Subject: Tracked firefighting robot with water cannon

Hello,

We are a young company selling remote-controlled machines to fire brigades. Two brigades will use the first robots this season, so we need working units in their hands soon, and we expect to change details after the first fires. From then on we plan for 60 a year.

The robot goes into burning halls and tunnels ahead of the crew, so it may give off no exhaust. It drags its own hose, with a Storz 75 (B) coupling, fed at 10 bar and never above 16. We want 1,800 l/min and a 50 m throw, as a jet or as fog. It should aim 90° to either side, and from 25° below level to 80° above.

It must pass a doorway 1.0 m wide and 2.0 m high, be no longer than 2.7 m and weigh no more than 650 kg. It should drive at 3 km/h, climb 35° unladen and clear debris 100 mm high. It carries 500 kg, and pulls with 4,900 N on a 50 mm ball to ISO 1103. At the front it pushes wreckage with the same force and raises 50 kg through 400 mm.

The operator stands far off and has to see by day, in the dark and through smoke, and to know which gases are present. Anyone beside the robot must be able to stop it from either flank.

A shift lasts 12 hours, mostly standing and aiming. One person must be able to renew its energy at the scene, lifting no more than 12 kg at a time. Expect radiant heat, spray and puddles: IP67.

This is a premium product; reliability comes before price. Our maker is a special-vehicle builder with machining, welding, sheet metal and assembly, and with outside suppliers for castings, forgings, mouldings, tube work, rubber, coatings, heat treatment and electronics.

Kind regards

---

## What governs the design

Three demands pull against each other: a strong jet, a doorway and 650 kg. I plan for 590 kg. At 8 bar at the nozzle, water leaves at about 40 m/s. At 2,100 l/min (35 kg/s) it pushes back with 35 × 40 = 1,400 N.

The other cases are:

- 500 kg on the deck, so 1,090 kg in all
- 4,900 N at the hitch or the blade
- 16 bar in the waterway

With 60 a year and changes expected, I avoid tooling: plate, bar and tube wherever they serve, and patterns for two castings only. Whether the first robots can be out this season isn't shown: the suppliers' delivery times have still to be asked.

## Staying upright behind the jet

The jet's axis is 1.285 m up. Aimed level and abeam, it tips with 1,400 × 1.285 = 1.8 kN m. I estimate that the robot's weight rights it with 2.1 kN m, a lever of 0.366 m. That is too close; a margin of 1.5 needs 2.7.

| Choice | Taken | Set aside, and why |
|---|---|---|
| Tipping | Throttle the water by pressure, aim and lean | Ballast: 0.58 kN m / (9.81 × 0.366 m) = 162 kg, so 752 kg. Wider stance: 100 mm more each side, so 1,020 mm over the tracks |
| Energy | Six battery packs | An engine gives exhaust. Four packs last 8.7 h |
| Drives | In the raised track noses | In the hull, the pair takes 342 of 391 mm of width, where pipe and electronics go |
| Jet | Through both aiming axes | A 100 mm offset adds 140 N m; the pan drive gives 66 |
| Blade | Parallel arms | A single arm tilts the blade by 50° over its lift |

Throttling costs flow abeam, as reported below. With frame bosses 10 mm long, the lever would be 0.346 m and the limit 5.7 bar, or 1,770 l/min on the level. So the bosses are 30 mm long and set each track 20 mm further out: 5.7 × 366 / 346 = 6.0 bar, or 2,100 × √(6.0 / 8) = 1,820 l/min. On a 10° side slope they raise the limit from 4.3 bar to 4.3 + 5.7 × 20 × cos 10° / 346 = 4.6.

Should the controller fail, a 16 bar feed tips with 2 × 1.8 = 3.6 kN m. On a 10° side slope 1.5 × 4.6 = 6.9 bar is enough, so a spring-loaded pressure reducer at the inlet must cap the nozzle at 6 bar; that is only 0.9 bar below an estimate, so a tilt test on that slope must confirm it. The cap leaves 1,820 l/min if the reducer itself loses little; that loss, its room in the stern and the lost throw have still to be worked out. Until then, safety against this failure is missed.

## Tracks and drives

Each rubber track is 180 mm wide and lies on the ground for about 1.24 m. Loaded, the robot presses with 10.7 kN / 0.445 m² = 24 kPa. Each side has two road rollers, a rocking bogie with two wheel pairs, two carrier rollers and a rear idler on a screw tensioner.

| Case | Needed at each sprocket |
|---|---|
| 35° unladen: 3.32 kN × 0.114 m / 2 | 189 N m |
| Pull of 4,900 N | 279 N m |
| 35° with 500 kg | 350 N m |

These are before track losses. A 10 N m motor through a 41:1 cycloidal reducer gives 330 N m continuously after losses, and 800 at peak, so a loaded climb must be short. The reducer's own bearings carry the sprocket; their rating must yet be checked against the track's tension. A 16 N m spring brake holds 16 × 41 = 656 N m. Speed is 81 rpm × 0.72 m × 60 = 3.5 km/h.

The motor housings are finned and stand in open air ahead of the sloping bow.

## Twelve hours of energy

Six packs of 25.9 V and 46 Ah hold 7.1 kWh. At a mean of 550 W that is 13 h. Three in parallel and two banks in series give 52 V. Each pack weighs 9.8 kg. They stand in a rear box under a lid with eight hand latches, and a clear shroud covers the bus bars during a change.

## Water through two turning joints

The hose enters low at the stern, 235 mm up. A 76.1 mm pipe leads through a motor-driven butterfly valve to the deck; the valve shuts when power fails. Above it, pan and tilt share one swivel design with a 58 mm bore.

The jet bends the pan swivel with 1,400 N × 0.194 m = 272 N m. Over bearings 36 mm apart that is 7.5 kN, and 8.2 kN with half the side load, against 14 kN rated. Water thrust comes on top, and a 16 bar feed would raise both, so this joint too relies on the pressure reducer, and it needs a test.

A single-start worm and a 50-tooth wheel lock themselves at rest, with a lead angle of 4.1°, so no brake is fitted. If a test shows that they creep when the jet shakes them, the motors need one. Pan gives 66 N m; its seals and bearings ask an estimated 15. Tilt gives 50 and also lifts the nozzle: under 8 kg at 0.25 m, or 20 N m.

In the nozzle, a baffle leaves a 4.7 mm ring gap. At 16 bar it pulls with 5.8 kN, which a three-vane spider carries: 5,800 N / 3 × 20 mm / 363 mm³ = 107 MPa in each vane, of 240. A sleeve slides back 20 mm to turn the jet into fog. Its 1,500 N actuator faces an estimated 1,080 N.

## Eyes above the deck

A turret carries a day camera and a thermal camera in two pods, each with a lamp. Worm gear motors and 3:1 spur gears give 9 N m. The lamps ask at most 2 × 0.4 kg × 9.81 × 0.116 m = 0.9 N m in tilt, and the cameras about as much. Two more cameras sit on nozzle and blade. A gas detector has a second sensor head on a mast.

## A blade that stays upright

The arms are 533 mm long and swing from -20° to +30°, which lifts the blade 449 mm. At the top, the load's lever is 462 mm and the cylinder's 117. For 50 kg and the 65 kg module it needs 1,128 N × 462 / 117 = 4.5 kN; it gives 6. A 4,900 N push on the raised blade pulls the rod with 11 kN; it holds 18.

Slung round the blade's tubes, a load would have no point made for it, so a lifting plate with an 18 mm hole is welded on the top rim. A shackle in it lets the load hang before the blade. 50 kg bends the plate's foot with 490 N × 41 mm / 2,540 mm³ = 8 MPa, which is little even beside a weld.

## Pieces and how they are made

| Pieces | Material | Process and what it asks |
|---|---|---|
| Hull sides, deck, belly | Aluminium 5052-H32, 4.8 to 9.5 mm | Laser-cut, belly folded, welded; flat pieces, parallel bends |
| Track frame plates, bumper arms | 6061-T6, 12.7 and 25.4 mm | Routed; rounded inside corners |
| Rollers, idlers, motor housings | 6061-T6 | Turned |
| Roller and idler axles | Stainless 304 | Turned; their ends sit in the plates, so screws bear no shear |
| Sprockets | 42CrMo4, 19 mm | Milled, hardened and tempered |
| Battery box walls; lid | 6061-T6; 5052-H32 | Routed; laser-cut and folded |
| Feed pipe and bend | Stainless 316 | Sawn; mandrel-bent to 190 mm radius |
| Waterway loop, outlet elbow | A356 | Sand-cast with drafted flanges; faces and seats machined last |
| Swivel spigots | 6061-T6 | Turned, hard anodised |
| Worms | Stainless 420 | Turned, hardened, journals ground |
| Nozzle barrel, sleeve, baffle | 6061-T6 | Turned |
| Turret gears | C45 | Turned and hobbed |
| Blade skin; rims | 5052-H32; 6061-T6 tube | Rolled |

The loop's wall is thinnest, about 6 mm, round the seal liners. Without their help it sees 1.6 × 36 / 6 = 9.6 MPa at 16 bar. Tracks, motors, reducers, brakes, bearings, packs, cameras, valve and worm wheels are bought.

## Cables and hose

Each track motor has one plug for phases, sensors and brake, reached from inside the hull through a grommet. Monitor and turret each hang on one cable in a conduit, with a free loop for panning. Either stop button opens two channels: one drops the traction contactor, the other the drivers' enable and the feed to the water valve.

## Assembly and service

1. Weld and coat the hull; fit drivers, pipe and electronics tray.
2. Build each track frame on its inner plate and bolt it on with five M12 screws and two dowels.
3. Plug in the motor, lever on the track, close with the outer plate and tension.
4. Fit battery box, packs and bumper.
5. Close the deck; add monitor and turret, then the last covers.

For a new track, the outer plate comes off with eleven M10 screws. The hull's fuses are under a deck hatch.

## Check against the brief

The pressure reducer, the load frame with its blanking plate, the branch for the spray nozzles, the second pan stop pin, the tracks' recoil springs and the blade's rubber lip are still missing from the model that follows, and all six hold up its release.

| Target | Verdict |
|---|---|
| 1,800 l/min | Ahead: 2,100 estimated, 1,820 with the pressure reducer, to be tested. Abeam: about 1,820 on the level (6.0 bar), to be tested, but missed on a 10° side slope, with about 1,590 (4.6 bar); I ask the buyer whether that will do on slopes |
| 50 m throw | To be tested, at 6 bar |
| Drags its hose | Not shown: filled, it holds 4.4 kg of water a metre. Once the buyer names its length, the drag on tracks and inlet must be worked out |
| Aim | Met: 170° each way, or 120° with the second stop pin, and -30° to +90°. Steep downward jets ahead need the blade lowered |
| Doorway | Met: 859 mm wide, 1.69 m high at the worst aim |
| Length 2.7 m | Met: 2.42 m with arms level |
| 650 kg | 590 kg estimated, without the six missing items; to be weighed with them |
| 3 km/h | Met: 3.5 |
| 35° climb | Torque met; needs grip of 0.70, to be tested |
| 100 mm debris | Met: 130 mm under the belly |
| Carry 500 kg | Missed as it stands; flat room is only 183 mm wide beside the deck cover, and the monitor leaves just 1,003 - 878 = 125 mm above the gas module. For a full load the monitor must come off, its deck opening be blanked and a load frame bridge the cover beside the gas module; the frame's sections and fixings have to be worked out, the load's height needs a tipping sum, and then the whole is to be tested |
| Pull and push 4,900 N | Torque met; the strength of hitch, blade and their mounts isn't worked out yet. Unladen it needs grip of 0.85, to be tested. At 0.70, the deck must carry 4,900 / (0.70 × 9.81) - 590 = 124 kg. Push with the blade low: fully raised, 4,900 N × 0.79 m = 3.9 kN m could lift the nose, so the controller limits track torque by blade height, to values worked out once the robot is weighed |
| Raise 50 kg by 400 mm | Met: 449 mm, load shackled to the lifting plate on the blade's top rim; a pull test must come before the plate is stamped for 50 kg |
| Vision, gases, stops | Fitted; smoke vision to be tested, as is the radio's reach in halls and tunnels. I ask the buyer for the distance and the gases |
| 12 h | 13 h at 550 W mean; to be tested |
| 12 kg lifts | Met: 9.8 kg per pack |
| IP67, heat | To be tested with the water valve open. The blade's and sleeve's actuators, the gas sensor head and the antennas must be ordered to IP67, which their listing lacks. Heat is missed while the valve is shut, since the two spray nozzles that cool the robot then run dry. A branch ahead of the valve must feed them; its hose, its way through the deck and its own shut-off have to be worked out |
| Price | Not costed |

Weak spots that stay open:

- Aimed astern, the nozzle meets the turret unless raised, so the controller keeps them apart. In case it fails, the pan swivel must get a second stop pin, with the two set 100° apart, which leaves 120° each way.
- The track tensioner has no recoil spring to yield to a jammed stone; one must be fitted under its nut.
- The lowered blade stops 151 mm above the floor, so lower rubble passes under it, and pieces over 130 mm then strike the belly. A rubber lip that ends 120 mm above the floor must push those along and still let 100 mm debris pass; its fixing has to be worked out.

design.py (build123d, millimetres) builds the pieces and their assembly, and ends with product, the parts list, where each made piece names the folder of its shop programs. Its other words: bodies: what moves as one, the first standing still; joins: how the copies of a body hold; joints: a tree, each at 0 in the pose drawn; loops: pins that close a linkage; couples: gears, screws, belts and cables; rolls: how it runs on the floor; cables: drawn only; order: each copy with the way it comes from, and how far; show: about six seconds of the product at work; along: threaded on before the wire is fixed; carries: the load of its use; yearly: how many are made in a year; spec: the ratings, loads, sizes and flows of such a product; drives: what moves each axis; tools: tool points with their payload; harnesses: wires and cables with their ends, holds and runs, cut to length. Part 1 of 6:

FILE: design.py
"""Colossus tracked firefighting robot with water monitor, camera turret and lifting bumper. Forward is +y."""
import math
from collections import defaultdict
from contextlib import contextmanager

from build123d import *


# Stock plate, by its nearest whole millimetre
T2, T3, T5, T6, T8, T10, T13, T16, T19, T25, T38, T51 = 1.9, 3.04, 4.76, 6.35, 7.94, 9.53, 12.7, 15.88, 19.05, 25.4, 38.1, 50.8
CLEAR = {3: 3.4, 4: 4.5, 5: 5.5, 6: 6.6, 8: 9, 10: 11, 12: 13.5, 16: 18}
SEAT, JOURNAL = {35: 34.98, 42: 41.98, 47: 46.98, 52: 51.98, 90: 89.96}, {15: 15.01, 20: 20.01, 25: 25.01, 70: 70.02}  # bearing fits, N7 and k6
# Bore, outside, width, and the inner ring's outside
BEARINGS = {"6004": (20, 42, 12, 28), "6005": (25, 47, 12, 32), "6202": (15, 35, 11, 21.4), "6205": (25, 52, 15, 33.6), "6814": (70, 90, 10, 77)}
RING_GRAMS = {"6004": (24, 44), "6005": (25, 55), "6202": (13, 32), "6205": (41, 87), "6814": (50, 90)}
KEY_SEAT = 5.97  # 6 P9 to DIN 6885
GASKET, GASKET_ROOM = 2, 1.6  # covers are drawn down to this gap
SIDES = (1, -1)
X, Y, Z = Vector(1, 0, 0), Vector(0, 1, 0), Vector(0, 0, 1)

MONITOR_PAN, MONITOR_TILT, TURRET_PAN, TURRET_TILT, LIFT = -5, 20, -8, 22, 18


def polar(r, angle, about=(0, 0)):
    return about[0] + r * math.cos(math.radians(angle)), about[1] + r * math.sin(math.radians(angle))


def ring(pcd, count, start=0, about=(0, 0)):
    return [polar(pcd / 2, start + 360 * k / count, about) for k in range(count)]


def grid(xs, ys):
    return [(x, y) for x in xs for y in ys]


def spaced(first, last, count):
    return [first + (last - first) * k / (count - 1) for k in range(count)]


def border(x0, x1, y0, y1, nx, ny):
    return grid(spaced(x0, x1, nx), (y0, y1)) + grid((x0, x1), spaced(y0, y1, ny)[1:-1])


def oblong(x0, x1, y0, y1, r=0):
    return [(x0, y0, r), (x1, y0, r), (x1, y1, r), (x0, y1, r)]


def eased(points, r):
    return [(x, y, r) for x, y in points]


def flipped(points):
    return [(-x, *rest) for x, *rest in reversed(points)]


def swung(points, angle, to=(0, 0)):
    return [(*polar(y, angle + 90, polar(x, angle, to)), *rest) for x, y, *rest in points]


# Running gear: places are (y, z)
TRACK_X, TRACK_WIDTH, TRACK_LINKS, CARCASS, TREAD, CORD, GUIDE_LUG = 320, 180, 48, 20, 36, 10, 22
FRAME_HALF = 72
INNER_X, OUTER_X = TRACK_X - FRAME_HALF - T13, TRACK_X + FRAME_HALF
SPROCKET, SPROCKET_R, SPROCKET_TEETH, SPROCKET_TIP = (660, 280), 104, 10, 127
IDLER, IDLER_R = (-665, 135), 99
ROLLER_R, WHEEL_IN, WHEEL_OUT = 50, 36, 66
ROAD_Z = TREAD + ROLLER_R
APEX, FRONT_ROAD, REAR_ROAD, CARRIER_Y = (251, 438), (572, ROAD_Z), (-319, ROAD_Z), -147
BOGIE, BOGIE_HALF, BOGIE_R, BEAM_HALF, BEAM_SHOULDER = (53, 167), 138, 56, 35, 15
BOGIE_AXLES = grid((-BOGIE_HALF, BOGIE_HALF), [TREAD + BOGIE_R - BOGIE[1]])
BOGIE_STOPS = swung(grid((-75, 75), [14]), 0, BOGIE)  # the beam meets these bars at 8 degrees, when the track hangs free
BEARING_FACE, SEAL_WIDTH, AXLE_SPIGOT = 55, 7, 4.5
PLATE_CHAMFER, WHEEL_GROOVE, WHEEL_GROOVES = 2, (20, 62), range(0, 360, 90)
TRACK_WHEELS = [(IDLER, IDLER_R), (FRONT_ROAD, ROLLER_R), (SPROCKET, SPROCKET_R), (APEX, ROLLER_R)]
# The outward direction of the straight run that leaves each of these wheels
TRACK_NORMALS = [math.degrees(math.atan2(b[1] - a[1], b[0] - a[0]) - math.acos((ra - rb) / math.dist(a, b)))
                 for (a, ra), (b, rb) in zip(TRACK_WHEELS, TRACK_WHEELS[1:] + TRACK_WHEELS[:1])]
SPROCKET_PHASE = (TRACK_NORMALS[1] + TRACK_NORMALS[2]) / 2
CARRIER = (CARRIER_Y, APEX[1] + (APEX[0] - CARRIER_Y) / math.tan(math.radians(TRACK_NORMALS[3])))
ROLLERS = {"front road": FRONT_ROAD, "rear road": REAR_ROAD, "apex": APEX, "carrier": CARRIER}
FRAME_SPACERS = [(517, 349), (213, 352), (290, 140)]
FRAME_BOLTS, BOSS_DOWEL = [(440, 320), (370, 200), (130, 300), (-60, 265), (-200, 215)], [(17, 0)]
DOWELLED = FRAME_BOLTS[::4]
LIFTING_BUSHES = [(556, 229), (-242, 229)]
SIDE_PLATE = [(257, 470, 40), (-332, 298, 25), (-326, 172, 100), (-348, 84, 22), (-318, 56, 22), (-172, 152, 40), (-152, 202, 40), (-85, 202, 40),
              (-55, 158, 25), (53, 132, 200), (165, 155, 25), (186, 206, 35), (246, 206, 35), (274, 116, 20), (360, 138, 150), (490, 138, 70), (574, 54, 22)]
SIDE_COVER = [(200, 330, 60), (215, 225, 30), (262, 208, 20), (290, 152, 25), (440, 190, 70), (512, 285, 70), (490, 375, 60), (370, 420, 90), (255, 398, 70)]
SIDE_COVER_SCREWS = [(215, 322), (221, 275), (230, 234), (273, 212), (302, 168), (360, 181), (420, 197), (462, 238),
                     (496, 292), (484, 350), (450, 378), (405, 395), (360, 405), (310, 397), (264, 382), (238, 358)]
TENSION_SLOPE, YOKE_AT, YOKE_T, BLOCK_AT, BLOCK_T, TENSION_ROWS = 12, 190, 30, 375, 50, (-45, 0, 45)
GUIDE_ROD = (0, 25.06, YOKE_T, 24.9, 280)  # tight in the yoke, sliding in the block

# Track drive, along its axis outward from the inner plate's inner face
DRIVE_D, DRIVE_PILOT, STATOR_D, STACK, HOUSING_END, SHIELD, CUP = 200, 130, 160, (-63, -27), -94, 10, 67
DRIVE_BEARINGS, MOTOR_LEAD, BRAKE_LEAD, BRAKE_LENGTH, DRIVE_KEYS = (-92, -16), -78, (70, 0), 55, (-121, 28)
SOCKET_H, PLUG_D, PLUG_LENGTH, GROMMET_HOLE = 35, 46, 90, 54
REDUCER_BOLTS, SPROCKET_BOLTS, CUP_BOLTS, BRAKE_BOLTS = ring(144, 8, 22.5), ring(96, 10), ring(180, 6, 30), ring(112, 3, 60)
REDUCER_RATIO, REDUCER_CASE, REDUCER_FACE = 41, 36, FRAME_HALF - T19 / 2

# Battery box: x across, u up the slope, w square to it, from its rear lower edge
BOX_CORNER, BOX_SLOPE, BOX_HALF, BOX_LENGTH, BOX_HEIGHT = (-662, 357), 15.5, 375, 492, 258
BOX_INSIDE = BOX_HALF - T13
WALL_MIDDLE = BOX_HALF - T13 / 2
CORNER_SCREWS = spaced(30, 228, 4)
FLOOR_SIDE_SCREWS, FLOOR_END_SCREWS = spaced(60, 432, 4), (-330, -225, 225, 330)
TAIL_SCREWS = grid((-170, 170), spaced(70, 385, 4))
PACKS, PACK_SIZE, PACK_U, PACK_SOCKET = spaced(-295, 295, 6), (108, 290, 243), 180, 50
GUIDE_SCREWS = grid((-236, 236), [337]) + grid((-215, 215), [23])
LINK_BAR_W, POLE_BAR_W, LINK_POSTS, MAIN_STUD, LOW_POST, HIGH_POST = 150, 195, (-240, -120, 120, 240), 28, 20, 45
BREAKER_SCREWS, SHROUD_SCREWS, SHROUD_TOP, SHROUD_FRONT = grid((-51, 51), [170]), grid(spaced(-270, 270, 4), [249]), 226, 70
BATTERY_GLANDS, RADIO_GLAND, BOX_VENT = grid((MAIN_STUD, -MAIN_STUD), [425]), (114, 400), (-290, 90)
LID_GAP, LID_RIM, LID_RIBS, LID_HANDLES, HANDLE_SPAN = 4, 30, (-280, -85, 85, 280), (-180, 180), 120
LID_BEAM, LID_BEAM_U = (700, 6, 50), 380  # keeps the lid's front edge down on its gasket
REAR_LATCHES, SIDE_LATCH, LATCH_SCREWS, KEEPER_SCREWS = spaced(-336, 336, 4), 255, grid((-18, 18), [-62]), grid((-15, 15), [-14])
FRONT_LATCHES = REAR_LATCHES[::3]
LATCH_PLANES = ([Plane((x, 0, BOX_HEIGHT), X, -Y) for x in REAR_LATCHES] + [Plane((s * BOX_HALF, SIDE_LATCH, BOX_HEIGHT), Y * s, X * s) for s in SIDES]
                + [Plane((x, BOX_LENGTH, BOX_HEIGHT), -X, Y) for x in FRONT_LATCHES])
LID_TOP = Pos(0, BOX_LENGTH / 2, BOX_HEIGHT + LID_GAP + T3)
REAR_LAMP_X, REAR_LAMP_Y, LAMP_SCREWS, BRACKET_U = 268, -738, grid((-25, 25), [0]), 45
RADIO, RADIO_SIZE, ANTENNAS, ANTENNA_TOP = (-510, 507), (200, 125, 62), (-72, 72), 1068
RADIO_SCREWS, MODEM_SCREWS = grid((-72, 72), (-25, 20)), grid((-48, 48), (-30, 22))
RADIO_LID_SCREWS, RADIO_CORNER = grid(spaced(-82, 82, 5), (-57.5, 57.5)) + grid((-95, 95), spaced(-44, 44, 3)), 14

# Hull
HULL_HALF, BELLY_Z, DECK_Z, BOW_Y, STERN_Y, BULKHEAD_Y, CHIN_Z, GLACIS = 205, 130, 760, 600, -630, -172, 470, 28
HULL_IN, DECK_UNDER = HULL_HALF - T10, DECK_Z - T10
BELLY = [(BOW_Y, DECK_UNDER), (BOW_Y, CHIN_Z), (BOW_Y - (CHIN_Z - BELLY_Z) * math.tan(math.radians(GLACIS)), BELLY_Z), (STERN_Y + T10, BELLY_Z)]
GLACIS_GAP = (SPROCKET[0] - BOW_Y) * math.cos(math.radians(GLACIS)) + (CHIN_Z - SPROCKET[1]) * math.sin(math.radians(GLACIS))
GLACIS_HOLE = polar(GLACIS_GAP, 180 - GLACIS, SPROCKET)
SPONSON_X, SPONSON = 375, [(205, DECK_UNDER), (205, 550), (60, 550), (0, 480), (BULKHEAD_Y, 480), (BULKHEAD_Y, DECK_UNDER)]
STOP_BUTTON, GUARD_SCREWS = (-95, 607), grid((-50, 50), (-24, 24))
SPONSON_WIDTH = SPONSON_X - T5 - HULL_HALF
SPONSON_SCREWS, SPONSON_COVER, SPONSON_COVER_SCREWS = grid(spaced(25, SPONSON_WIDTH - 25, 4), (575, 610)), [(-170, 492), (6, 492), (52, 546), (-170, 546)], grid(spaced(-160, -4, 3), (500, 538))
RAILS, RAIL_LENGTH, RAIL_PITCH = grid((-268, 268), (0, 365)), 330, 25
RAIL_SCREWS = grid([0], (-6 * RAIL_PITCH, 0, 6 * RAIL_PITCH))
OPENING, COVER, COVER_SCREWS = (-165, 165, -90, 565), (-192, 192, -117, 592), border(-179, 179, -104, 579, 4, 8)
HATCH_OPENING, HATCH, HATCH_SCREWS = (-108, 108, -72, 205), (-130, 130, -94, 227), border(-119, 119, -83, 216, 3, 4)
COVER_UNDER = DECK_Z + GASKET_ROOM
COVER_Z = COVER_UNDER + T10
COVER_GLANDS = {"monitor": (-148, 235), "turret": (-148, -68), "gas": (-148, 110)}
MAIN_SWITCH = (146, -68)
SIDE_LAMP, SOUNDER, FRONT_LAMP = (335, 350), (315, 466), (170, 735)
WORK_LAMP, SPOT_LAMP, LAMP_FOOT, SOUNDER_DROP = (112, 52, 112), (80, 90, 62), 22, 70
LAMP_LEAD = LAMP_FOOT + 20
SIDE_GUARD, SIDE_GUARD_SIZE = (395, 685), (236, 150)
SIDE_GUARD_SCREWS = grid(spaced(-105, 105, 4), [DECK_Z - T10 / 2 - SIDE_GUARD[1]])
BOW_GLANDS = {"right lamp": (FRONT_LAMP[0], DECK_UNDER - SPOT_LAMP[2] / 2), "left lamp": (-FRONT_LAMP[0], DECK_UNDER - SPOT_LAMP[2] / 2), "lift": (130, 640), "bumper": (-90, 700)}
STERN_GLAND, TIE_SADDLE, SPLITTER_SCREWS = (160, 290), 7, grid((-12, 12), [0])
WALL_TIES = {"trunk": (265, 660, 0), "bow": (390, 640, 0), "ledge": (-20, 548, 10), "waist": (-210, 400, 30), "stern": (-450, 325, 12), "module": (385, 590, 0), "feed": (30, 420, 0)}  # y, z and slope
DRIVER, DRIVER_SIZE, DRIVER_SCREWS = (290, 420), (200, 140, 55), grid((-88, 88), (-58, 58))
LEDGE_Z, BUFFER, TRAY_MOUNTS = 510, 20, grid((-140, 140), (-60, 170))
TRAY_Z = LEDGE_Z + BUFFER + T5
PDU_Y, PDU_SIZE, PDU_SCREWS = -50, (180, 68, 70), grid((-98, 98), (-20, 20))
PDU_STUDS, PDU_STUD_Y, PDU_FUSE_Y = (18, 48, 76), -12, 20  # battery, traction minus and traction plus
CONVERTER_Y, CONVERTER_SCREWS = 26, grid((-88, 88), (-28, 28))
CONTROL_Y, CONTROL_BOARD, CONTROL_HOLES, STANDOFF, BOARD = 135, (200, 130), grid((-95, 95), (-60, 0, 60)) + grid([0], (0, 60)), 20, 1.6
AXIS_BOARD, AXIS_HOLES, AXIS_PLUGS = (86, 70), grid((-39, 39), (-17, 17)), (-27, 0, 27)
TOW_Y, TOW_Z, TOW_PLATE, TOW_BOLTS = -700, 388, (260, 80), grid((-45, 45), [0])  # flange ball to ISO 1103, two M16 at 90
BASKET, BASKET_SIZE, BASKET_FEET, DETECTOR_SCREWS = (-268, 17), (140, 334, 98), grid((-45, 45), (-135, 135)), grid([0], (-70, 70))
MAST, MAST_TOP, MAST_ARM, MAST_TUBE, MAST_SCREWS, SENSOR_SCREWS = (-358, 50), 1030, 105, 25, grid([0], (-30, 30)), (52, 82)

# Waterway: flanges are DN65 PN16
FLANGE_D, FLANGE_T, FLANGE_PILOT, FLANGE_BOLTS = 185, 18, 90, ring(145, 4, 45)
PIPE_D, PIPE_WALL, PIPE_BEND, INLET_Z, PIPE_JOINT, VALVE_HALF, SENSOR_Z = 76.1, 3, 190, 235, -35, 85, 680
PILOT_SEALS, INLET_END, DRAIN = (4.5, 15.5), 23, (160, 152)
INLET_THREAD, NOZZLE_THREAD = (75.18, 2.309), (76, 2)  # G2 1/2 to ISO 228, and M76 x 2
BORE, CAST_D, ELBOW_R, ELBOW_STEM, ELBOW_LONG, SEAL_BORE, LINER_D, LINER_LENGTH = 58, 72, 40, 16, 95, 68, 72, 19
MONITOR_Y, PAN_Z, TILT_Z, RISER_TOP, SPIGOT_TAIL = 330, 1066, 1285, 1003, 15
TILT_X = ELBOW_R + SPIGOT_TAIL  # the jet passes through both axes, so that its reaction turns neither
BASE_D, BASE_SCREWS, BASE_DOWEL, OUTLET_D, OUTLET_SCREWS = 136, ring(120, 8, 22.5), [(60, 0)], 108, ring(92, 8)[1:]
RISER_FOOT, SPRINKLER_Z, GAUGE_Z = COVER_Z + 40, 885, 950

# Monitor swivel, along its axis from the housing's open face
SWIVEL_D, SWIVEL_H, WHEEL_ROOM, SWIVEL_BEARINGS, SWIVEL_SEALS = 134, 56, 108, (2, 38), (60, 68)
PAN_RANGE, TILT_RANGE, STOP_R, STOP_MIDDLE, OVERRUN = 170, (-30, 90), 46, -60, 3  # pins in the spigots run in a groove of the cap
PAN_STOPS = [polar(STOP_R, STOP_MIDDLE + 90)]
TILT_STOPS = [polar(STOP_R, STOP_MIDDLE + 90 - s * PAN_RANGE - limit) for s, limit in zip(SIDES, TILT_RANGE)]
WORM_MODULE, WORM_PITCH_D, WHEEL_TEETH, WORM_Z, WORM_FACE, WORM_LENGTH, WHEEL_WIDTH, BACKLASH = 2, 28, 50, 26, 58, 36, 18, 0.2
WORM_Y, WORM_LEAD = -(WORM_MODULE * WHEEL_TEETH + WORM_PITCH_D) / 2, math.pi * WORM_MODULE
LEAD_ANGLE = math.degrees(math.atan(WORM_MODULE / WORM_PITCH_D))
SWIVEL_BOLTS, SWIVEL_CAP_SCREWS = grid((-32, 32), (-46, 46)), [polar(60, a) for a in (30, 150, 210, 330)]
WORM_CAP_SCREWS, GEAR_MOTOR_SCREWS, GEAR_MOTOR, CAN = grid((-21, 21), (-21, 21)), ring(35, 4), 131, 146
LUG_Y, LUG_Z, LUG_SCREWS = 75, 44, (-15, 15)
KEYPAD, KEYPAD_SIZE, BOX_FLOOR, KEYPAD_SCREWS = (-15, 1160), (112, 156, 56), 8, grid((-51, 51), (-73, 0, 73))
PLUG_LEVEL = BOX_FLOOR + STANDOFF + 5

# Nozzle, along the jet from the tilt axis
NIPPLE, BARREL, SLEEVE, SLEEVE_STROKE, BAFFLE_AT, CLAMP_AT, SLEEVE_SEAL = (ELBOW_R + ELBOW_LONG, 195), (177, 368), (280, 400), 20, 362.5, 182, 310
# The baffle leaves a ring gap of 4.7, or 970 mm2: 2100 l/min at 8 bar and 40 m/s, with 1400 N of reaction
# Abeam that is 1800 N m against the 2100 that right the robot. The controller reads pressure, aim and lean, and throttles the
# water valve to keep the jet under two thirds of the righting moment: 6.0 bar abeam on the level, and 4.6 on a side slope of 10 degrees
SKIRT_AT, SKIRT_D, GUIDE_RINGS, GUIDE_WIDTH = 240, 82, (247, 329), 9.7
SPIDER_T = T19
FLUTES, FLUTE_AT, FLUTE_D, FLUTE_LENGTH, FOG_TEETH, FOG_GAP, FOG_DEPTH = range(15, 360, 30), 71, 24, 58, range(0, 360, 15), 6.5, 5
ROD_HEIGHT, CLAMP_TOP, CAMERA_AT, CAMERA_AXIS, CAMERA_SCREWS = 66, 140, 255, 38, grid([0], (-15, 15))
SLEEVE_LUG_SCREWS, ACTUATOR_SCREWS, ACTUATOR_LEAD = [polar(47, a) for a in (65, 90, 115)], grid((-12, 12), [ROD_HEIGHT]), ROD_HEIGHT + 36

# Camera turret
TURRET_Y, POST_Y, POST_KNEE, POST_TOP, POST_SCREWS = -255, -182, 915, 1015, grid((-74, 74), (-47, 47))
POST_DRAIN = [(0, -18)]  # lets spray out of the open column, through the deck behind the bulkhead
CRANK_RISE = POST_TOP - T10 - POST_KNEE
CRANK_ANGLE, CRANK_LENGTH = math.degrees(math.atan2(POST_Y - TURRET_Y, CRANK_RISE)), math.hypot(POST_Y - TURRET_Y, CRANK_RISE)
HEAD_HALF, HEAD_BACK, HEAD_FRONT, HEAD_Z, HEAD_H, POD_AXIS, NECK = 102, -115, 95, 1088, 277, 197, 58
HEAD_IN = HEAD_HALF - T13
HEAD_JOINTS, HEAD_COVER_X, HEAD_COVER_Z = (-90, -19, 52), spaced(-60, 60, 4), spaced(25, 252, 6)
HEAD_COVER_SCREWS = grid(HEAD_COVER_X, (T13 / 2, HEAD_H - T13 / 2)) + grid((T13 / 2 - HEAD_HALF, HEAD_HALF - T13 / 2), HEAD_COVER_Z)
TOP_HANDLE, GUARD_BAR, GUARD_EAR_SCREWS = (-25, 332), (170, 75), [(75, 70), (75, 130)]
SPINDLE_SCREWS, NECK_SCREWS, HUB_SCREWS, HEAD_BOARD, HEAD_GLAND = ring(56, 4, 45), ring(112, 8, 22.5), ring(56, 4, 45), (43, 139), (-66, 70)
SPUR_MODULE, GEAR_TEETH, PINION_TEETH, SPUR_WIDTH, GEAR_LENGTH, MOTOR_POST = 1.5, 60, 20, 12, 27, 40
SPUR_CENTRES = SPUR_MODULE * (GEAR_TEETH + PINION_TEETH) / 2
WORM_MOTOR_SCREWS, MOTOR_POSTS = grid((-35, 13), (-15, 15)), grid((-52, 40), (-22, 22))
POD_X, POD_SIZE, POD_WALL, POD_GLAND, POD_LAMP = 205, (160, 236, 130), 8, (20, -98), 85
POD_SCREWS, BEZEL_SCREWS, DISC_SCREWS = grid(spaced(-60, 60, 5), (-61, 61)) + grid((-76, 76), (-36, 0, 36)), ring(76, 10), ring(84, 6)
HUB_FACE, HUB_SEAT = POD_X - POD_SIZE[0] / 2, HEAD_IN + 10
TURRET_RANGE, TURRET_STOP_R, NECK_BEARING, HEAD_DOWELS = 175, 44, 31, grid((-72, 72), [T13 / 2])
HUB_NECK, TILT_STOP_R, TILT_STOP_ANGLE = 46, 29, 66  # screw heads stop the pods 3 degrees past their range
SPINDLE_END = HEAD_Z + T13 - POST_TOP + GEAR_LENGTH + 2.5  # 0.5 past the gear: the washer seats on it, and the bearings stay free of the screw's pull
SHAFT_KEYS, SPINDLE_KEY, PINION_FACE = (-112, HEAD_IN - 15, 112), HEAD_Z + T13 - POST_TOP + 15, (9, 22)

# Bumper: places on the carrier are forward and up from its upper pivot
UPPER_PIVOT, PIVOT_GAP, ARM, ARM_KINK, TOP_BAR, LIFT_RANGE = (812, 787), 204, 533, -12.5, (798, 864), (-20, 30)
LOWER_PIVOT = (UPPER_PIVOT[0], UPPER_PIVOT[1] - PIVOT_GAP)
BRACKET_X, BUSH_FLANGE, END_PLAY = 276, 1.5, 0.3
PIVOT_PLAY = 1.2  # each way along the pins, for the tolerances of the welded hull and blade
ARM_X = BRACKET_X + T19 + PIVOT_PLAY + BUSH_FLANGE
MOUNT, MOUNT_SIZE, MOUNT_BOLTS = (560, 672), (80, 140), grid((-20, 20), (-48, 48))
CROSS_SCREWS, CLEVIS_SCREWS, CLEVIS_PIN, CLEVIS_Z, PAD = (80, 110, 140), grid((-40, 40), (-20, 20)), 36, 520, 20
CROSS_DOWELS, ARM_POCKET = (95, 125), eased([(426, -10), (422, -64), (459, -72), (511, -33), (490, -2)], 8)
BUMPER_NOSE, BUMPER_R, BUMPER_ANGLE, BUMPER_TOP, BUMPER_H, RIM_D, TIE_INSET = 246, 520, 42, -76, 367, 30, 44
RIM_LEVELS = (BUMPER_TOP - RIM_D / 2, BUMPER_TOP - BUMPER_H + RIM_D / 2)
TIE_HALF, TIE_AT = polar(BUMPER_R - TIE_INSET, 90 - BUMPER_ANGLE, (0, BUMPER_NOSE - BUMPER_R))
BUMPER_BOLTS, UPRIGHT_TOP, BRIDGE_SCREWS, BRIDGE_DROP, BRIDGE_LAMP, SPLITTER_Y = [(18, -112), (18, -375)], 38, (-10, 18), 34, (130, 30), -12

AL, SHEET, CAST, STAINLESS, MARINE, HARDENABLE = "aluminium 6061-T6", "aluminium 5052-H32", "aluminium A356", "stainless steel 304", "stainless steel 316", "stainless steel 420"
BLACK, ANODISED, RED, SILVER, PALE = "#222326 paint", "#1d1e21 anodised", "#a81c28 paint", "#aeb2b6 paint", "#cfd0cc paint"
PIECES = {}


def made(name, material, finish, **more):
    """Lists a piece that the shop makes."""
    def listed(function):
        PIECES[name] = {"folder": function.__name__[5:], "material": material, "finish": finish, **more}
        return function
    return listed


def bought(name, what, finish=None, **more):
    """Lists a part or unit that is bought."""
    def listed(function):
        PIECES[name] = {"bought": what, **({"finish": finish} if finish else {}), **more}
        return function
    return listed


PITCH = {3: 0.5, 4: 0.7, 5: 0.8, 6: 1, 8: 1.25, 10: 1.5, 12: 1.75, 16: 2}


def threads(d, z0, z1, points=((0, 0),), male=False, pitch=None):
    return [{"male": male, "d": d, "pitch": pitch or PITCH[d], "from": [x, y, z0], "to": [x, y, z1]} for x, y in points]


# ---------------------------------------------------------------- Features

CUT = Mode.SUBTRACT
ON_BASE = (Align.CENTER, Align.CENTER, Align.MIN)
CENTRE = [(0, 0)]
FLIP = Rot(180, 0, 0)


def outline(corners):
    """A flat face from its corners, (x, y) or (x, y, radius)."""
    points, turns, edges = [Vector(c[0], c[1]) for c in corners], [], []
    for k, corner in enumerate(corners):
        p, r = points[k], corner[2] if len(corner) > 2 else 0
        back, on = (points[k - 1] - p).normalized(), (points[(k + 1) % len(points)] - p).normalized()
        half = math.radians(back.get_angle(on)) / 2
        turns.append((p + back * (r / math.tan(half)), p + (back + on).normalized() * (r / math.sin(half) - r), p + on * (r / math.tan(half))) if r else (p,))
    for before, turn in zip(turns[-1:] + turns, turns):
        if (turn[0] - before[-1]).length > 1e-6:
            edges.append(Edge.make_line(before[-1], turn[0]))
        if len(turn) > 1:
            edges.append(Edge.make_three_point_arc(*turn))
    return Face(Wire(edges))


def prisms(outlines, z0, z1, mode=Mode.ADD, on=Plane.XY):
    """Extrudes outlines between two levels of a plane."""
    extrude([on.offset(z0) * outline(corners) for corners in outlines], z1 - z0, dir=on.z_dir, mode=mode)


def plate(corners, thickness, windows=()):
    prisms([corners], 0, thickness)
    if windows:
        prisms(windows, 0, thickness, CUT)


def rounds(points, d, z0, z1, mode=Mode.ADD, on=Plane.XY):
    with Locations(*[on.location * Pos(x, y, min(z0, z1)) for x, y in points]):
        Cylinder(d / 2, abs(z1 - z0), align=ON_BASE, mode=mode)


def holes(points, d, z0=-400, z1=400, on=Plane.XY):
    rounds(points, d, z0, z1, CUT, on)


def hole(mouth, way, d, depth):
    holes(CENTRE, d, 0, depth, Plane(mouth, z_dir=way))


def lead_ins(points, d, z, way=1, size=0.8, on=Plane.XY):
    """Chamfers the mouths of holes that open at level z, upward or downward."""
    with Locations(*[on.location * Pos(x, y, z) * Rot(90 + 90 * way, 0, 0) for x, y in points]):
        Cone(d / 2 + size, d / 2, size, align=ON_BASE, mode=CUT)


def sunk_holes(points, d, z, way=1, depth=30):
    """Holes for countersunk screws to ISO 10642."""
    holes(points, CLEAR[d], z - way * depth, z)
    lead_ins(points, CLEAR[d], z, way, (2.24 * d - CLEAR[d]) / 2)


def chamfer_outline(part, size):
    chamfer(part.faces().sort_by(Axis.Z)[-1].outer_wire().edges(), size)


def hexagon(flats, z0, z1, mode=Mode.ADD):
    prisms([ring(flats / math.cos(math.pi / 6), 6)], z0, z1, mode)


def turned(profile, edge=0.5, mode=Mode.ADD):
    """Revolves (diameter, z) corners about z, and chamfers the square outside edges as lead-ins."""
    points, corners = [Vector(d / 2, z) for d, z, *_ in profile], []
    sense = sum(a.cross(b).Z for a, b in zip(points[-1:] + points, points))
    for k, p in enumerate(points):
        back, on = points[k - 1] - p, points[(k + 1) % len(points)] - p
        if edge and p.X and len(profile[k]) == 2 and abs(back.dot(on)) < 1e-6 and on.cross(back).Z * sense > 0 and min(back.length, on.length) >= 2.9 * edge:
            corners += [tuple(p + way.normalized() * edge)[:2] for way in (back, on)]
        else:
            corners.append((p.X, p.Y, *profile[k][2:]))
    revolve(Plane.XZ * outline(corners), Axis.Z, mode=mode)


def steps(z, *rest):
    """The corners of a stepped round: z, diameter, z, diameter, ... z."""
    levels = [z, *rest[1::2]]
    return [corner for d, a, b in zip(rest[::2], levels, levels[1:]) for corner in ((d, a), (d, b))]


def stepped(outside, inside=None, edge=0.5):
    turned(steps(*outside) + steps(*(inside or (outside[0], 0, outside[-1])))[::-1], edge)


def folded(path, thickness, radius):
    """The section of a bent sheet: one face follows the path, and the metal lies to its left."""
    points = [Vector(*p) for p in path]
    lefts = [Z.cross(b - a).normalized() for a, b in zip(points, points[1:])]
    near, far = [], []
    for p, a, b in zip(points, lefts[:1] + lefts, lefts + lefts[-1:]):
        turn, q = a.cross(b).Z, p + (a + b) * (thickness / (1 + a.dot(b)))
        near.append((p.X, p.Y, radius + thickness * (turn > 0) if abs(turn) > 1e-6 else 0))
        far.append((q.X, q.Y, radius + thickness * (turn < 0) if abs(turn) > 1e-6 else 0))
    return near + far[::-1]


def pan_of_sheet(width, length, height, t):
    """A sheet with four sides folded up and its corners notched."""
    for across, along, plane in ((width / 2, length / 2, Plane.XZ), (length / 2, width / 2, Plane.YZ)):
        section = folded([(-across, height), (-across, 0), (across, 0), (across, height)], t, 1.5 * t)
        prisms([section], 3 * t - along, along - 3 * t, on=plane)


def key_seat(d, middle, length=20):
    """A seat for a 6 x 6 key to DIN 6885, on the +x side of a shaft along z."""
    prisms([oblong(-KEY_SEAT / 2, KEY_SEAT / 2, middle - length / 2, middle + length / 2, KEY_SEAT / 2)], d / 2 - 3.5, d / 2 + 1, CUT, Plane.YZ)


def keyway(d, z0, z1):
    prisms([oblong(0, d / 2 + 2.8, -3, 3)], z0, z1, CUT)


def stop_groove(r, width, middle, half, z0, z1):
    """The groove for a pin that may turn half degrees each way from its middle."""
    revolve(Rot(0, 0, middle - half) * (Plane.XZ * outline(oblong(r - width / 2, r + width / 2, z0, z1))), Axis.Z, 2 * half, mode=CUT)
    holes([polar(r, middle + s * half) for s in SIDES], width, z0, z1)


def gear_face(module, teeth, helix=0, addendum=1):
    """Involute teeth of 20 degrees, the first on +x."""
    pitch_r, pressure = module * teeth / 2, math.atan(math.tan(math.radians(20)) / math.cos(math.radians(helix)))
    base, root, tip = pitch_r * math.cos(pressure), pitch_r - 1.25 * module, pitch_r + addendum * module
    involute = lambda a: math.tan(a) - a
    half = lambda r: math.degrees((math.pi * module / 2 - BACKLASH) / (2 * pitch_r) + involute(pressure) - involute(math.acos(min(1, base / r))))
    start, edges = max(base, root), []
    for k in range(teeth):
        a = 360 * k / teeth
        for s in SIDES:
            edges.append(Edge.make_three_point_arc(*[polar(r, a + s * half(r)) for r in (start, (start + tip) / 2, tip)]))
            if base > root:
                edges.append(Edge.make_line(polar(root, a + s * half(base)), polar(base, a + s * half(base))))
        edges.append(Edge.make_three_point_arc(*[polar(tip, a + s * half(tip)) for s in (-1, 0, 1)]))
        edges.append(Edge.make_line(polar(root, a + half(start)), polar(root, a + 360 / teeth - half(start))))
    return Face(Wire(edges))


def duct(d, corners, radius, mode=Mode.ADD):
    """A round that rises along z and follows (x, z) corners, each a right angle."""
    points, path = [Vector(x, 0, z) for x, z in corners], []
    here = points[0]
    for before, corner, after in zip(points, points[1:], points[2:]):
        way = (corner - before).normalized()
        knee, out = corner - way * radius, corner + (after - corner).normalized() * radius
        path += [Edge.make_line(here, knee)] if (knee - here).length > 1e-6 else []
        path.append(Edge.make_tangent_arc(knee, way, out))
        here = out
    sweep(Face(Wire.make_circle(d / 2, Plane(points[0]))), Wire([*path, Edge.make_line(here, points[-1])]), mode=mode)


def tube(width, depth, wall, z0, z1):
    prisms([oblong(-width / 2, width / 2, -depth / 2, depth / 2)], z0, z1)
    prisms([oblong(wall - width / 2, width / 2 - wall, wall - depth / 2, depth / 2 - wall)], z0, z1, CUT)


def mitre(z, normal):
    """Saws off what lies on the side to which the normal points."""
    split(bisect_by=Plane((0, 0, z), z_dir=normal), keep=Keep.BOTTOM)


def centred(width, length, r=0):
    return oblong(-width / 2, width / 2, -length / 2, length / 2, r)


def clipped(width, length, corner):
    """A rectangle with its corners cut off."""
    half = [(width / 2 - corner, -length / 2), (width / 2, corner - length / 2), (width / 2, length / 2 - corner), (width / 2 - corner, length / 2)]
    return eased(half + flipped(half), 2)


def on_slope(u, w):
    """(y, z) of a place on the battery box."""
    return swung([(u, w)], BOX_SLOPE, BOX_CORNER)[0]


def in_box(points):
    """(u, w) of places given as (y, z)."""
    return swung([(y - BOX_CORNER[0], z - BOX_CORNER[1]) for y, z in points], -BOX_SLOPE)


def tail_u(y):
    """Where the underside of the tail plate passes y."""
    return (y - on_slope(0, -2 * T10)[0]) / math.cos(math.radians(BOX_SLOPE))


STERN_TOP, BULKHEAD_FOOT = (on_slope(tail_u(y), -2 * T10) for y in (STERN_Y, BULKHEAD_Y))


# ---------------------------------------------------------------- Hull: a TIG-welded aluminium tub

@made("Hull side", SHEET, BLACK)
def make_hull_side():
    with BuildPart() as part:
        plate([*BELLY[:3], (STERN_Y, BELLY_Z), STERN_TOP, BULKHEAD_FOOT, (BULKHEAD_Y, DECK_UNDER)], T10,
              [oblong(-140, 150, 575, 715, 25)])  # window into the sponson
        holes(FRAME_BOLTS, 32.4)
        holes([(SIDE_LAMP[1], DECK_UNDER - LAMP_LEAD), (SOUNDER[1], DECK_UNDER - SOUNDER_DROP)], 12)
    return part.part


@made("Belly", SHEET, BLACK)
def make_belly():
    with BuildPart() as part:
        prisms([folded(BELLY[::-1], T5, 8)], -HULL_IN, HULL_IN, on=Plane.YZ)
        for name, (x, z) in BOW_GLANDS.items():
            hole((x, BOW_Y, z), -Y, 12 if "lamp" in name else 16, T5)
        for s in SIDES:
            hole((s * (INNER_X + MOTOR_LEAD), *GLACIS_HOLE), (0, *polar(1, 180 - GLACIS)), GROMMET_HOLE, T5 + 1)
    return part.part


@made("Stern plate", SHEET, BLACK)
def make_stern_plate():
    with BuildPart() as part:
        plate(oblong(-HULL_IN, HULL_IN, BELLY_Z, STERN_TOP[1]), T10)
        holes([(0, INLET_Z)], FLANGE_PILOT + 1)
        holes(swung(FLANGE_BOLTS, 0, (0, INLET_Z)), CLEAR[16])
        holes([STERN_GLAND, *flipped([STERN_GLAND])], 12)
        holes([DRAIN], 25)
    return part.part


@made("Bulkhead", SHEET, BLACK)
def make_bulkhead():
    with BuildPart() as part:
        plate(oblong(-HULL_IN, HULL_IN, 462, DECK_UNDER), T5)
    return part.part


@made("Tail plate", SHEET, BLACK)
def make_tail_plate():
    with BuildPart() as part:
        plate(oblong(-HULL_HALF, HULL_HALF, tail_u(STERN_Y), tail_u(BULKHEAD_Y)), T10)
        holes(TAIL_SCREWS, 8)
        holes(BATTERY_GLANDS, 25)
        holes([RADIO_GLAND], 16)
    return part.part


def deck_lamp_screws():
    hung = swung(LAMP_SCREWS, 90, SIDE_LAMP) + swung(LAMP_SCREWS, 90, SOUNDER) + swung(LAMP_SCREWS, 0, FRONT_LAMP)
    return hung + flipped(hung)


@made("Deck", SHEET, BLACK)
def make_deck():
    half = [(300, -245, 10), (SPONSON_X, BULKHEAD_Y - 6, 10), (SPONSON_X, 520, 15), (270, 545, 15), (270, 770, 20)]
    with BuildPart() as part:
        plate(half + flipped(half), T10, [oblong(*OPENING, 15)])
        holes(COVER_SCREWS + swung(BASKET_FEET, 0, BASKET) + swung(MAST_SCREWS, 0, MAST) + [p for rail in RAILS for p in swung(RAIL_SCREWS, 0, rail)], 6)
        for s, (y, _) in grid(SIDES, SIDE_GUARD_SCREWS):
            hole((s * SPONSON_X, SIDE_GUARD[0] + y, T10 / 2), X * -s, 4, 13)
        holes(swung(POST_SCREWS, 0, (0, POST_Y)), 8)
        holes(swung(POST_DRAIN, 0, (0, POST_Y)), 11)
        holes(deck_lamp_screws(), CLEAR[6])
    return part.part


@made("Sponson wall", SHEET, BLACK)
def make_sponson_wall():
    with BuildPart() as part:
        plate(folded(SPONSON[::-1], T3, 4), SPONSON_WIDTH)
        for across, z in SPONSON_SCREWS:
            hole((SPONSON[0][0], z, across), -X, 5, T3)  # fixing points for options, shut by screws
    return part.part


@made("Sponson face", SHEET, BLACK)
def make_sponson_face():
    with BuildPart() as part:
        plate([SPONSON[0], *eased(SPONSON[1:-1], 7), SPONSON[-1]], T5, [oblong(-148, -16, 507, 531, 10)])
        holes([STOP_BUTTON], 22)
        holes(swung(GUARD_SCREWS, 0, STOP_BUTTON) + SPONSON_COVER_SCREWS, 4)
    return part.part


@made("Sponson cover", SHEET, BLACK)
def make_sponson_cover():
    with BuildPart() as part:
        plate(eased(SPONSON_COVER, 4), T2)
        holes(SPONSON_COVER_SCREWS, CLEAR[4])
    return part.part


@made("Deck rail", SHEET, BLACK)
def make_deck_rail():
    with BuildPart() as part:
        plate(centred(28, RAIL_LENGTH, 4), T6, [oblong(-4, 4, s * RAIL_PITCH, 5 * s * RAIL_PITCH) for s in SIDES])
        holes([(0, s * k * RAIL_PITCH) for s, k in grid(SIDES, range(1, 6))], 16)
        sunk_holes(RAIL_SCREWS, 6, T6)
    return part.part


def frame_boss(dowels):
    """Blind, so that the hull stays tight."""
    face = INNER_X - HULL_HALF
    with BuildPart() as part:
        stepped((-26, 32, 0, 50, face))
        holes(CENTRE, 12, face - 29, face + 1)
        if dowels:
            holes(dowels, 8, face - 7.5, face)
    return part.part


@made("Frame boss", AL, BLACK)
def make_frame_boss():
    return frame_boss([])


@made("Dowel boss", AL, BLACK)
def make_dowel_boss():
    return frame_boss(BOSS_DOWEL)


@made("Bumper mount", AL, BLACK)
def make_bumper_mount():
    with BuildPart() as part:
        plate(centred(*MOUNT_SIZE), BRACKET_X - HULL_HALF)
        holes(MOUNT_BOLTS, 12, 38)
    return part.part


@made("Clevis pad", AL, BLACK)
def make_clevis_pad():
    with BuildPart() as part:
        plate(centred(2 * HULL_HALF, 70), PAD)
        holes(CLEVIS_SCREWS, 8)
    return part.part


@made("Driver pad", SHEET, BLACK)
def make_driver_pad():  # leads the driver's heat into the hull
    with BuildPart() as part:
        plate(centred(DRIVER_SIZE[0] + 10, DRIVER_SIZE[1] + 10, 8), T10)
        holes(DRIVER_SCREWS, 6)
    return part.part


@made("Tray ledge", SHEET, BLACK)
def make_tray_ledge():
    (x, y0), (_, y1) = TRAY_MOUNTS[2:]
    with BuildPart() as part:
        plate([(HULL_IN, y0 - 20), (HULL_IN, y1 + 20), (x - 15, y1 + 20, 10), (x - 15, y0 - 20, 10)], T10)
        holes(TRAY_MOUNTS[2:], 6)
    return part.part


@made("Tow cheek", AL, BLACK)
def make_tow_cheek():
    ledge = TOW_Z - TOW_PLATE[1] / 2
    with BuildPart() as part:
        plate([(STERN_Y, 170), (STERN_Y, 338), (-668, 338, 10), (-688, 420), (TOW_Y, 420), (TOW_Y, ledge), (TOW_Y - 28, ledge), (TOW_Y - 28, 300, 20)], T16)
        holes([(TOW_Y - 4, ledge + 4)], 13)  # relief for the plate's edge
    return part.part


@made("Tow plate", AL, BLACK)
def make_tow_plate():
    with BuildPart() as part:
        plate(centred(*TOW_PLATE), PAD)
        holes(TOW_BOLTS, 16)
    return part.part


@made("Deck cover", AL, BLACK)
def make_deck_cover():
    with BuildPart() as part:
        plate(oblong(*COVER, 14), T10, [oblong(*HATCH_OPENING, 12)])
        holes(COVER_SCREWS, 7)
        holes(HATCH_SCREWS, 6)
        holes([(0, MONITOR_Y)], FLANGE_PILOT + 1)
        holes(swung(FLANGE_BOLTS, 0, (0, MONITOR_Y)), CLEAR[16])
        holes([COVER_GLANDS["monitor"], COVER_GLANDS["turret"]], 20)
        holes([COVER_GLANDS["gas"]], 12)
        holes([MAIN_SWITCH], 22)
    return part.part


@made("Deck gasket", "silicone", "black rubber")
def make_deck_gasket():
    with BuildPart() as part:
        plate(oblong(*COVER, 14), GASKET, [oblong(*OPENING, 15)])
        holes(COVER_SCREWS, 7)
    return part.part


@made("Hatch", SHEET, BLACK)
def make_hatch():
    with BuildPart() as part:
        plate(oblong(*HATCH, 12), T5)
        holes(HATCH_SCREWS, 7)
        holes(CENTRE, 12)
    return part.part


@made("Hatch gasket", "silicone", "black rubber")
def make_hatch_gasket():
    with BuildPart() as part:
        plate(oblong(*HATCH, 12), GASKET, [oblong(*HATCH_OPENING, 12)])
        holes(HATCH_SCREWS, 7)
    return part.part


@made("Electronics tray", SHEET, "aluminium")
def make_electronics_tray():
    with BuildPart() as part:
        plate(oblong(-155, 155, -85, 215, 12), T5)
        holes(TRAY_MOUNTS, 7)
        holes(swung(PDU_SCREWS, 0, (0, PDU_Y)), 5)
        holes(swung(CONVERTER_SCREWS, 0, (0, CONVERTER_Y)), 4)
        holes(swung(CONTROL_HOLES, 0, (0, CONTROL_Y)), 3)
    return part.part


@made("Control board", "FR4", "green plastic")
def make_control_board():
    with BuildPart() as part:
        plate(centred(*CONTROL_BOARD), BOARD)
        holes(CONTROL_HOLES, 3.2)
    return part.part


@made("Axis board", "FR4", "green plastic")
def make_axis_board():
    with BuildPart() as part:
        plate(centred(*AXIS_BOARD), BOARD)
        holes(AXIS_HOLES, 3.2)
        for (x, y), pegs in zip(grid(AXIS_PLUGS, (-30.4, 30.4)), ([0], [0], [0], (-2.35, 2.35), (-3.85, 3.85), (-2.35, 2.35))):
            holes([(x + peg, y) for peg in pegs], 3)  # pegs of the Micro-Fit sockets
    return part.part


@made("Stop guard", AL, RED)
def make_stop_guard():
    wing = [(27, -30, 3), (36, -30, 3), (42, 0, 40), (36, 30, 3), (27, 30, 3), (33, 0, 40)]
    with BuildPart() as part:
        plate(centred(120, 68, 8), 7)
        prisms([wing, flipped(wing)], 7, T38)  # 5 past the button's head
        holes(CENTRE, 34)
        holes(GUARD_SCREWS, CLEAR[4])
    return part.part


def grille_screws(width, height):
    return grid((6 - width / 2, width / 2 - 6), (6 - height / 2, height / 2 - 6))


def grille(width, height, screw_places, d):
    """A guard of slanted bars before a lamp."""
    with BuildPart() as part:
        plate(centred(width, height, 6), T2)
        with BuildSketch() as slots:
            with Locations(*[polar(13 * k, -45) for k in range(-10, 11)]):
                Rectangle(300, 9, rotation=45)
            Rectangle(width - 20, height - 4 * d - 4, mode=Mode.INTERSECT)
        extrude([face for face in slots.faces() if face.area > 40], T2, mode=CUT)
        holes(screw_places, CLEAR[d])
    return part.part


@made("Work lamp grille", SHEET, BLACK)
def make_work_lamp_grille():
    return grille(*WORK_LAMP[::2], grille_screws(*WORK_LAMP[::2]), 3)


@made("Spot lamp grille", SHEET, BLACK)
def make_spot_lamp_grille():
    return grille(*SPOT_LAMP[::2], grille_screws(*SPOT_LAMP[::2]), 3)


@made("Side grille", SHEET, BLACK)
def make_side_grille():
    return grille(*SIDE_GUARD_SIZE, SIDE_GUARD_SCREWS, 4)


@made("Detector basket", SHEET, PALE)
def make_detector_basket():
    with BuildPart() as part:
        pan_of_sheet(*BASKET_SIZE, T2)
        for plane, columns in ((Plane.YZ, spaced(-120, 120, 4)), (Plane.XZ, (-32, 32))):
            prisms([oblong(a - 16, a + 16, z - 2.5, z + 2.5, 2.5) for a, z in grid(columns, spaced(28, 82, 4))], -200, 200, CUT, plane)
        holes(BASKET_FEET + DETECTOR_SCREWS, 7)
    return part.part


@made("Mast foot", SHEET, BLACK)
def make_mast_foot():
    with BuildPart() as part:
        plate(centred(32, 80, 5), T10)
        holes(MAST_SCREWS + CENTRE, CLEAR[6])
    return part.part


MAST_LENGTH = MAST_TOP - MAST_TUBE / 2 - DECK_Z - T10


@made("Mast", AL, BLACK)
def make_mast():
    with BuildPart() as part:
        tube(MAST_TUBE, MAST_TUBE, 2, 0, MAST_LENGTH + MAST_TUBE)
        mitre(MAST_LENGTH, X + Z)
    return part.part


@made("Mast arm", AL, BLACK)
def make_mast_arm():
    with BuildPart() as part:
        tube(MAST_TUBE, MAST_TUBE, 2, 0, MAST_ARM + MAST_TUBE)
        mitre(MAST_ARM, X + Z)
        holes([(0, MAST_ARM - x) for x in SENSOR_SCREWS], CLEAR[6], on=Plane.YZ)
        holes([(0, MAST_ARM - x) for x in SENSOR_SCREWS], 12, 0, on=Plane.YZ)  # the screw heads pass the lower wall
    return part.part


# ---------------------------------------------------------------- Running gear

BLOCK_SCREWS = swung(grid([BLOCK_AT], TENSION_ROWS), TENSION_SLOPE, IDLER)
FRAME_AXLES = [*ROLLERS.values(), BOGIE, *BOGIE_STOPS]
FRAME_SCREWS = [*ROLLERS.values(), BOGIE, *FRAME_SPACERS, *BLOCK_SCREWS]
IDLER_SCREWS = CENTRE + grid([YOKE_AT], TENSION_ROWS)


def outer_plate(hand):
    lattice = [[(248, 402, 17), (225, 428, 17), (172, 414, 17), (182, 380, 17), (232, 380, 17)], eased([(152, 408), (92, 388), (76, 282), (128, 325)], 13),
               eased([(196, 348), (196, 268), (140, 262), (130, 212), (72, 204)], 11), eased([(30, 372), (-34, 350), (-30, 298), (-78, 250), (-50, 232), (24, 322)], 11),
               eased([(42, 326), (26, 206), (-48, 228)], 11), eased([(-100, 322), (-128, 316), (-146, 220), (-118, 222)], 12)]
    with BuildPart() as part:
        plate([*SIDE_PLATE, (762, 282, 45), (742, 345, 35)], T13, lattice)
        chamfer_outline(part, PLATE_CHAMFER)
        holes([(166, 358), (58, 356), (-62, 318), (160, 232), (56, 240), (591, 290)], 40)
        holes([(-84, 228)], 26)
        prisms([eased([(235, 320), (248, 250), (315, 186), (410, 212), (476, 292), (466, 345), (365, 388), (275, 366)], 20)], 0, T13, CUT)  # service window
        prisms([eased([(650, 322), (545, 340), (545, 372), (640, 346)], 9)], T13 - 4, T13, CUT)
        holes(LIFTING_BUSHES, 62, T13 - 3, T13)
        holes(LIFTING_BUSHES, 16)
        holes([polar(50, a, p) for p in LIFTING_BUSHES for a in (-60, -35, -10, 15)], 5.5)
        sunk_holes(FRAME_SCREWS, 10, T13)
        holes(FRAME_AXLES, 20.05, 0, AXLE_SPIGOT)  # the axles' ends bear in these
        holes(SIDE_COVER_SCREWS, 5)
        if hand < 0:
            mirror(about=Plane.XY, mode=Mode.REPLACE)
    return part.part


@made("Right side plate", AL, RED)
def make_right_side_plate():
    return outer_plate(1)


@made("Left side plate", AL, RED)
def make_left_side_plate():
    return outer_plate(-1)


def inner_plate(hand):
    """Its face toward the hull lies on z = 0."""
    with BuildPart() as part:
        plate([*SIDE_PLATE, (757, 236, 90), (757, 358, 95)], T13)
        holes([SPROCKET], DRIVE_PILOT)
        holes(swung(REDUCER_BOLTS, -GLACIS, SPROCKET), CLEAR[8])
        sunk_holes(FRAME_SCREWS, 10, 0, -1)
        holes(FRAME_AXLES, 20.05, T13 - AXLE_SPIGOT, T13)
        holes(FRAME_BOLTS, 14)
        holes([p for bolt in DOWELLED for p in swung(BOSS_DOWEL, 0, bolt)], 8.03)
        if hand < 0:
            mirror(about=Plane.XY, mode=Mode.REPLACE)
    return part.part


@made("Right inner plate", AL, RED)
def make_right_inner_plate():
    return inner_plate(1)


@made("Left inner plate", AL, RED)
def make_left_inner_plate():
    return inner_plate(-1)


@made("Side cover", SHEET, BLACK)
def make_side_cover():
    with BuildPart() as part:
        plate(SIDE_COVER, T3)
        holes(FRAME_SPACERS, 24)
        holes(SIDE_COVER_SCREWS, CLEAR[5])
    return part.part


@made("Idler plate", AL, RED)
def make_idler_plate():
    with BuildPart() as part:
        plate([(-68, -74, 68), (YOKE_AT + 20, -74, 25), (YOKE_AT + 20, 74, 25), (-68, 74, 68)], T13)
        chamfer_outline(part, PLATE_CHAMFER)
        prisms([swung(eased([(16, 0), (54, -30), (54, 30)], 9), a) for a in (0, 120, 240)], T13 - 4, T13, CUT)
        sunk_holes(IDLER_SCREWS, 10, T13)
        holes(CENTRE, 20.05, 0, AXLE_SPIGOT)
        holes(grid((95, 125, 155), (-50, 50)), 6.6)
    return part.part


def spool(radius, waist, size):
    """Two rims that straddle the track's guide lugs, with a bearing behind a lip seal at each end."""
    _, d, width, _ = BEARINGS[size]
    shoulder = BEARING_FACE - width
    with BuildPart() as part:
        stepped((-WHEEL_OUT, 2 * radius, -WHEEL_IN, waist, WHEEL_IN, 2 * radius, WHEEL_OUT), (-WHEEL_OUT, SEAT[d], -shoulder, d - 6, shoulder, SEAT[d], WHEEL_OUT))
        for s in SIDES:
            holes(ring(2 * radius - 28, 6), 10, s * WHEEL_IN, s * WHEEL_OUT)
    return part.part


@made("Track roller", AL, ANODISED)
def make_track_roller():
    return spool(ROLLER_R, 46, "6004")


@made("Idler wheel", AL, ANODISED)
def make_idler_wheel():
    return spool(IDLER_R, 140, "6205")


def tapped_ends(d, half, depth):
    holes(CENTRE, d, half - depth, half)
    holes(CENTRE, d, -half, depth - half)

AXLE_HALF = FRAME_HALF + AXLE_SPIGOT - 0.3  # short of the plates' floors, so that the screws clamp spacers and inner rings


@made("Roller axle", STAINLESS, "stainless steel")
def make_roller_axle():
    with BuildPart() as part:
        stepped((-AXLE_HALF, JOURNAL[20], 12 - BEARING_FACE, 25, BEARING_FACE - 12, JOURNAL[20], AXLE_HALF))
        tapped_ends(10, AXLE_HALF, 28)
    return part.part


@made("Idler axle", STAINLESS, "stainless steel")
def make_idler_axle():
    with BuildPart() as part:
        stepped((-AXLE_HALF, JOURNAL[20], 1 - FRAME_HALF, JOURNAL[25], 15 - BEARING_FACE, 31, BEARING_FACE - 15, JOURNAL[25], FRAME_HALF - 1, JOURNAL[20], AXLE_HALF))
        tapped_ends(10, AXLE_HALF, 28)
    return part.part


def wheel_spacer(d, bore):
    """Lies between inner ring and plate, and the lip seal runs on it."""
    with BuildPart() as part:
        stepped((BEARING_FACE, d, FRAME_HALF), (BEARING_FACE, bore, FRAME_HALF))
    return part.part


@made("Roller spacer", "stainless steel 303", "stainless steel")
def make_roller_spacer():
    return wheel_spacer(28, 20.1)


@made("Idler spacer", "stainless steel 303", "stainless steel")
def make_idler_spacer():
    return wheel_spacer(32, 25.1)


def tie_bar(d, half, thread):
    with BuildPart() as part:
        stepped((-half, d, half))
        tapped_ends(thread, half, 2.5 * thread + 2)
    return part.part


@made("Frame spacer", AL, ANODISED)
def make_frame_spacer():
    return tie_bar(28, FRAME_HALF, 10)


@made("Bogie shaft", HARDENABLE, "stainless steel")
def make_bogie_shaft():
    return tie_bar(19.96, FRAME_HALF + AXLE_SPIGOT, 10)


@made("Bogie stop", HARDENABLE, "stainless steel")
def make_bogie_stop():  # shut in between the plates
    with BuildPart() as part:
        stepped((-AXLE_HALF, 19.96, AXLE_HALF))
    return part.part


BOGIE_SLEEVE = FRAME_HALF - BEAM_HALF - BUSH_FLANGE - END_PLAY


@made("Bogie sleeve", AL, ANODISED)
def make_bogie_sleeve():
    with BuildPart() as part:
        stepped((0, 30, BOGIE_SLEEVE), (0, 20.2, BOGIE_SLEEVE))
    return part.part


@made("Bogie beam", AL, ANODISED)
def make_bogie_beam():
    x, z = BOGIE_AXLES[1]
    half = [(70, -62, 40), (x - 14, z - 27, 26), (x + 27, z - 27, 26), (x + 27, z + 17, 26), (14, 28, 26)]
    with BuildPart() as part:
        prisms([half + flipped(half)], -BEAM_HALF, BEAM_HALF)
        holes(CENTRE, 23)
        holes([(0, -40), (-45, -28), (45, -28), (-85, -46), (85, -46)], 20)
        holes(BOGIE_AXLES, 36)
        for s in SIDES:
            holes(BOGIE_AXLES, SEAT[42], s * BEAM_SHOULDER, s * BEAM_HALF)
            lead_ins(BOGIE_AXLES, SEAT[42], s * BEAM_HALF, s)
            lead_ins(CENTRE, 23, s * BEAM_HALF, s)
    return part.part


@made("Bogie axle", STAINLESS, "stainless steel")
def make_bogie_axle():
    with BuildPart() as part:
        stepped((-52, JOURNAL[20], -BEAM_SHOULDER, 25, BEAM_SHOULDER, JOURNAL[20], 52))
        tapped_ends(10, 52, 28)
    return part.part


@made("Bogie wheel", AL, ANODISED)
def make_bogie_wheel():
    with BuildPart() as part:
        stepped((BEAM_SHOULDER + 12, 28, WHEEL_IN, 2 * BOGIE_R, WHEEL_OUT), (BEAM_SHOULDER + 12, 20.05, 53, 11, 61, 30, WHEEL_OUT))
        prisms([swung(oblong(*WHEEL_GROOVE, -2.5, 2.5, 2.5), a) for a in WHEEL_GROOVES], WHEEL_OUT - 2, WHEEL_OUT, CUT)
    return part.part


def tension_block(thickness, stud):
    """A bar between two plates, with a guide rod above and below the tensioning stud."""
    with BuildPart() as part:
        prisms([centred(thickness, 130)], -FRAME_HALF, FRAME_HALF)
        for s in SIDES:
            holes(grid([0], TENSION_ROWS), 10, s * (FRAME_HALF - 25), s * FRAME_HALF)
        holes(grid(TENSION_ROWS[::2], [0]), 25, on=Plane.YZ)
        holes(CENTRE, stud, on=Plane.YZ)
    return part.part


@made("Tensioner block", AL, ANODISED)
def make_tensioner_block():
    return tension_block(BLOCK_T, 17)


@made("Idler yoke", AL, ANODISED)
def make_idler_yoke():
    return tension_block(YOKE_T, 16)


@made("Guide rod", HARDENABLE, "stainless steel")
def make_guide_rod():
    with BuildPart() as part:
        stepped(GUIDE_ROD, edge=0.4)
    return part.part
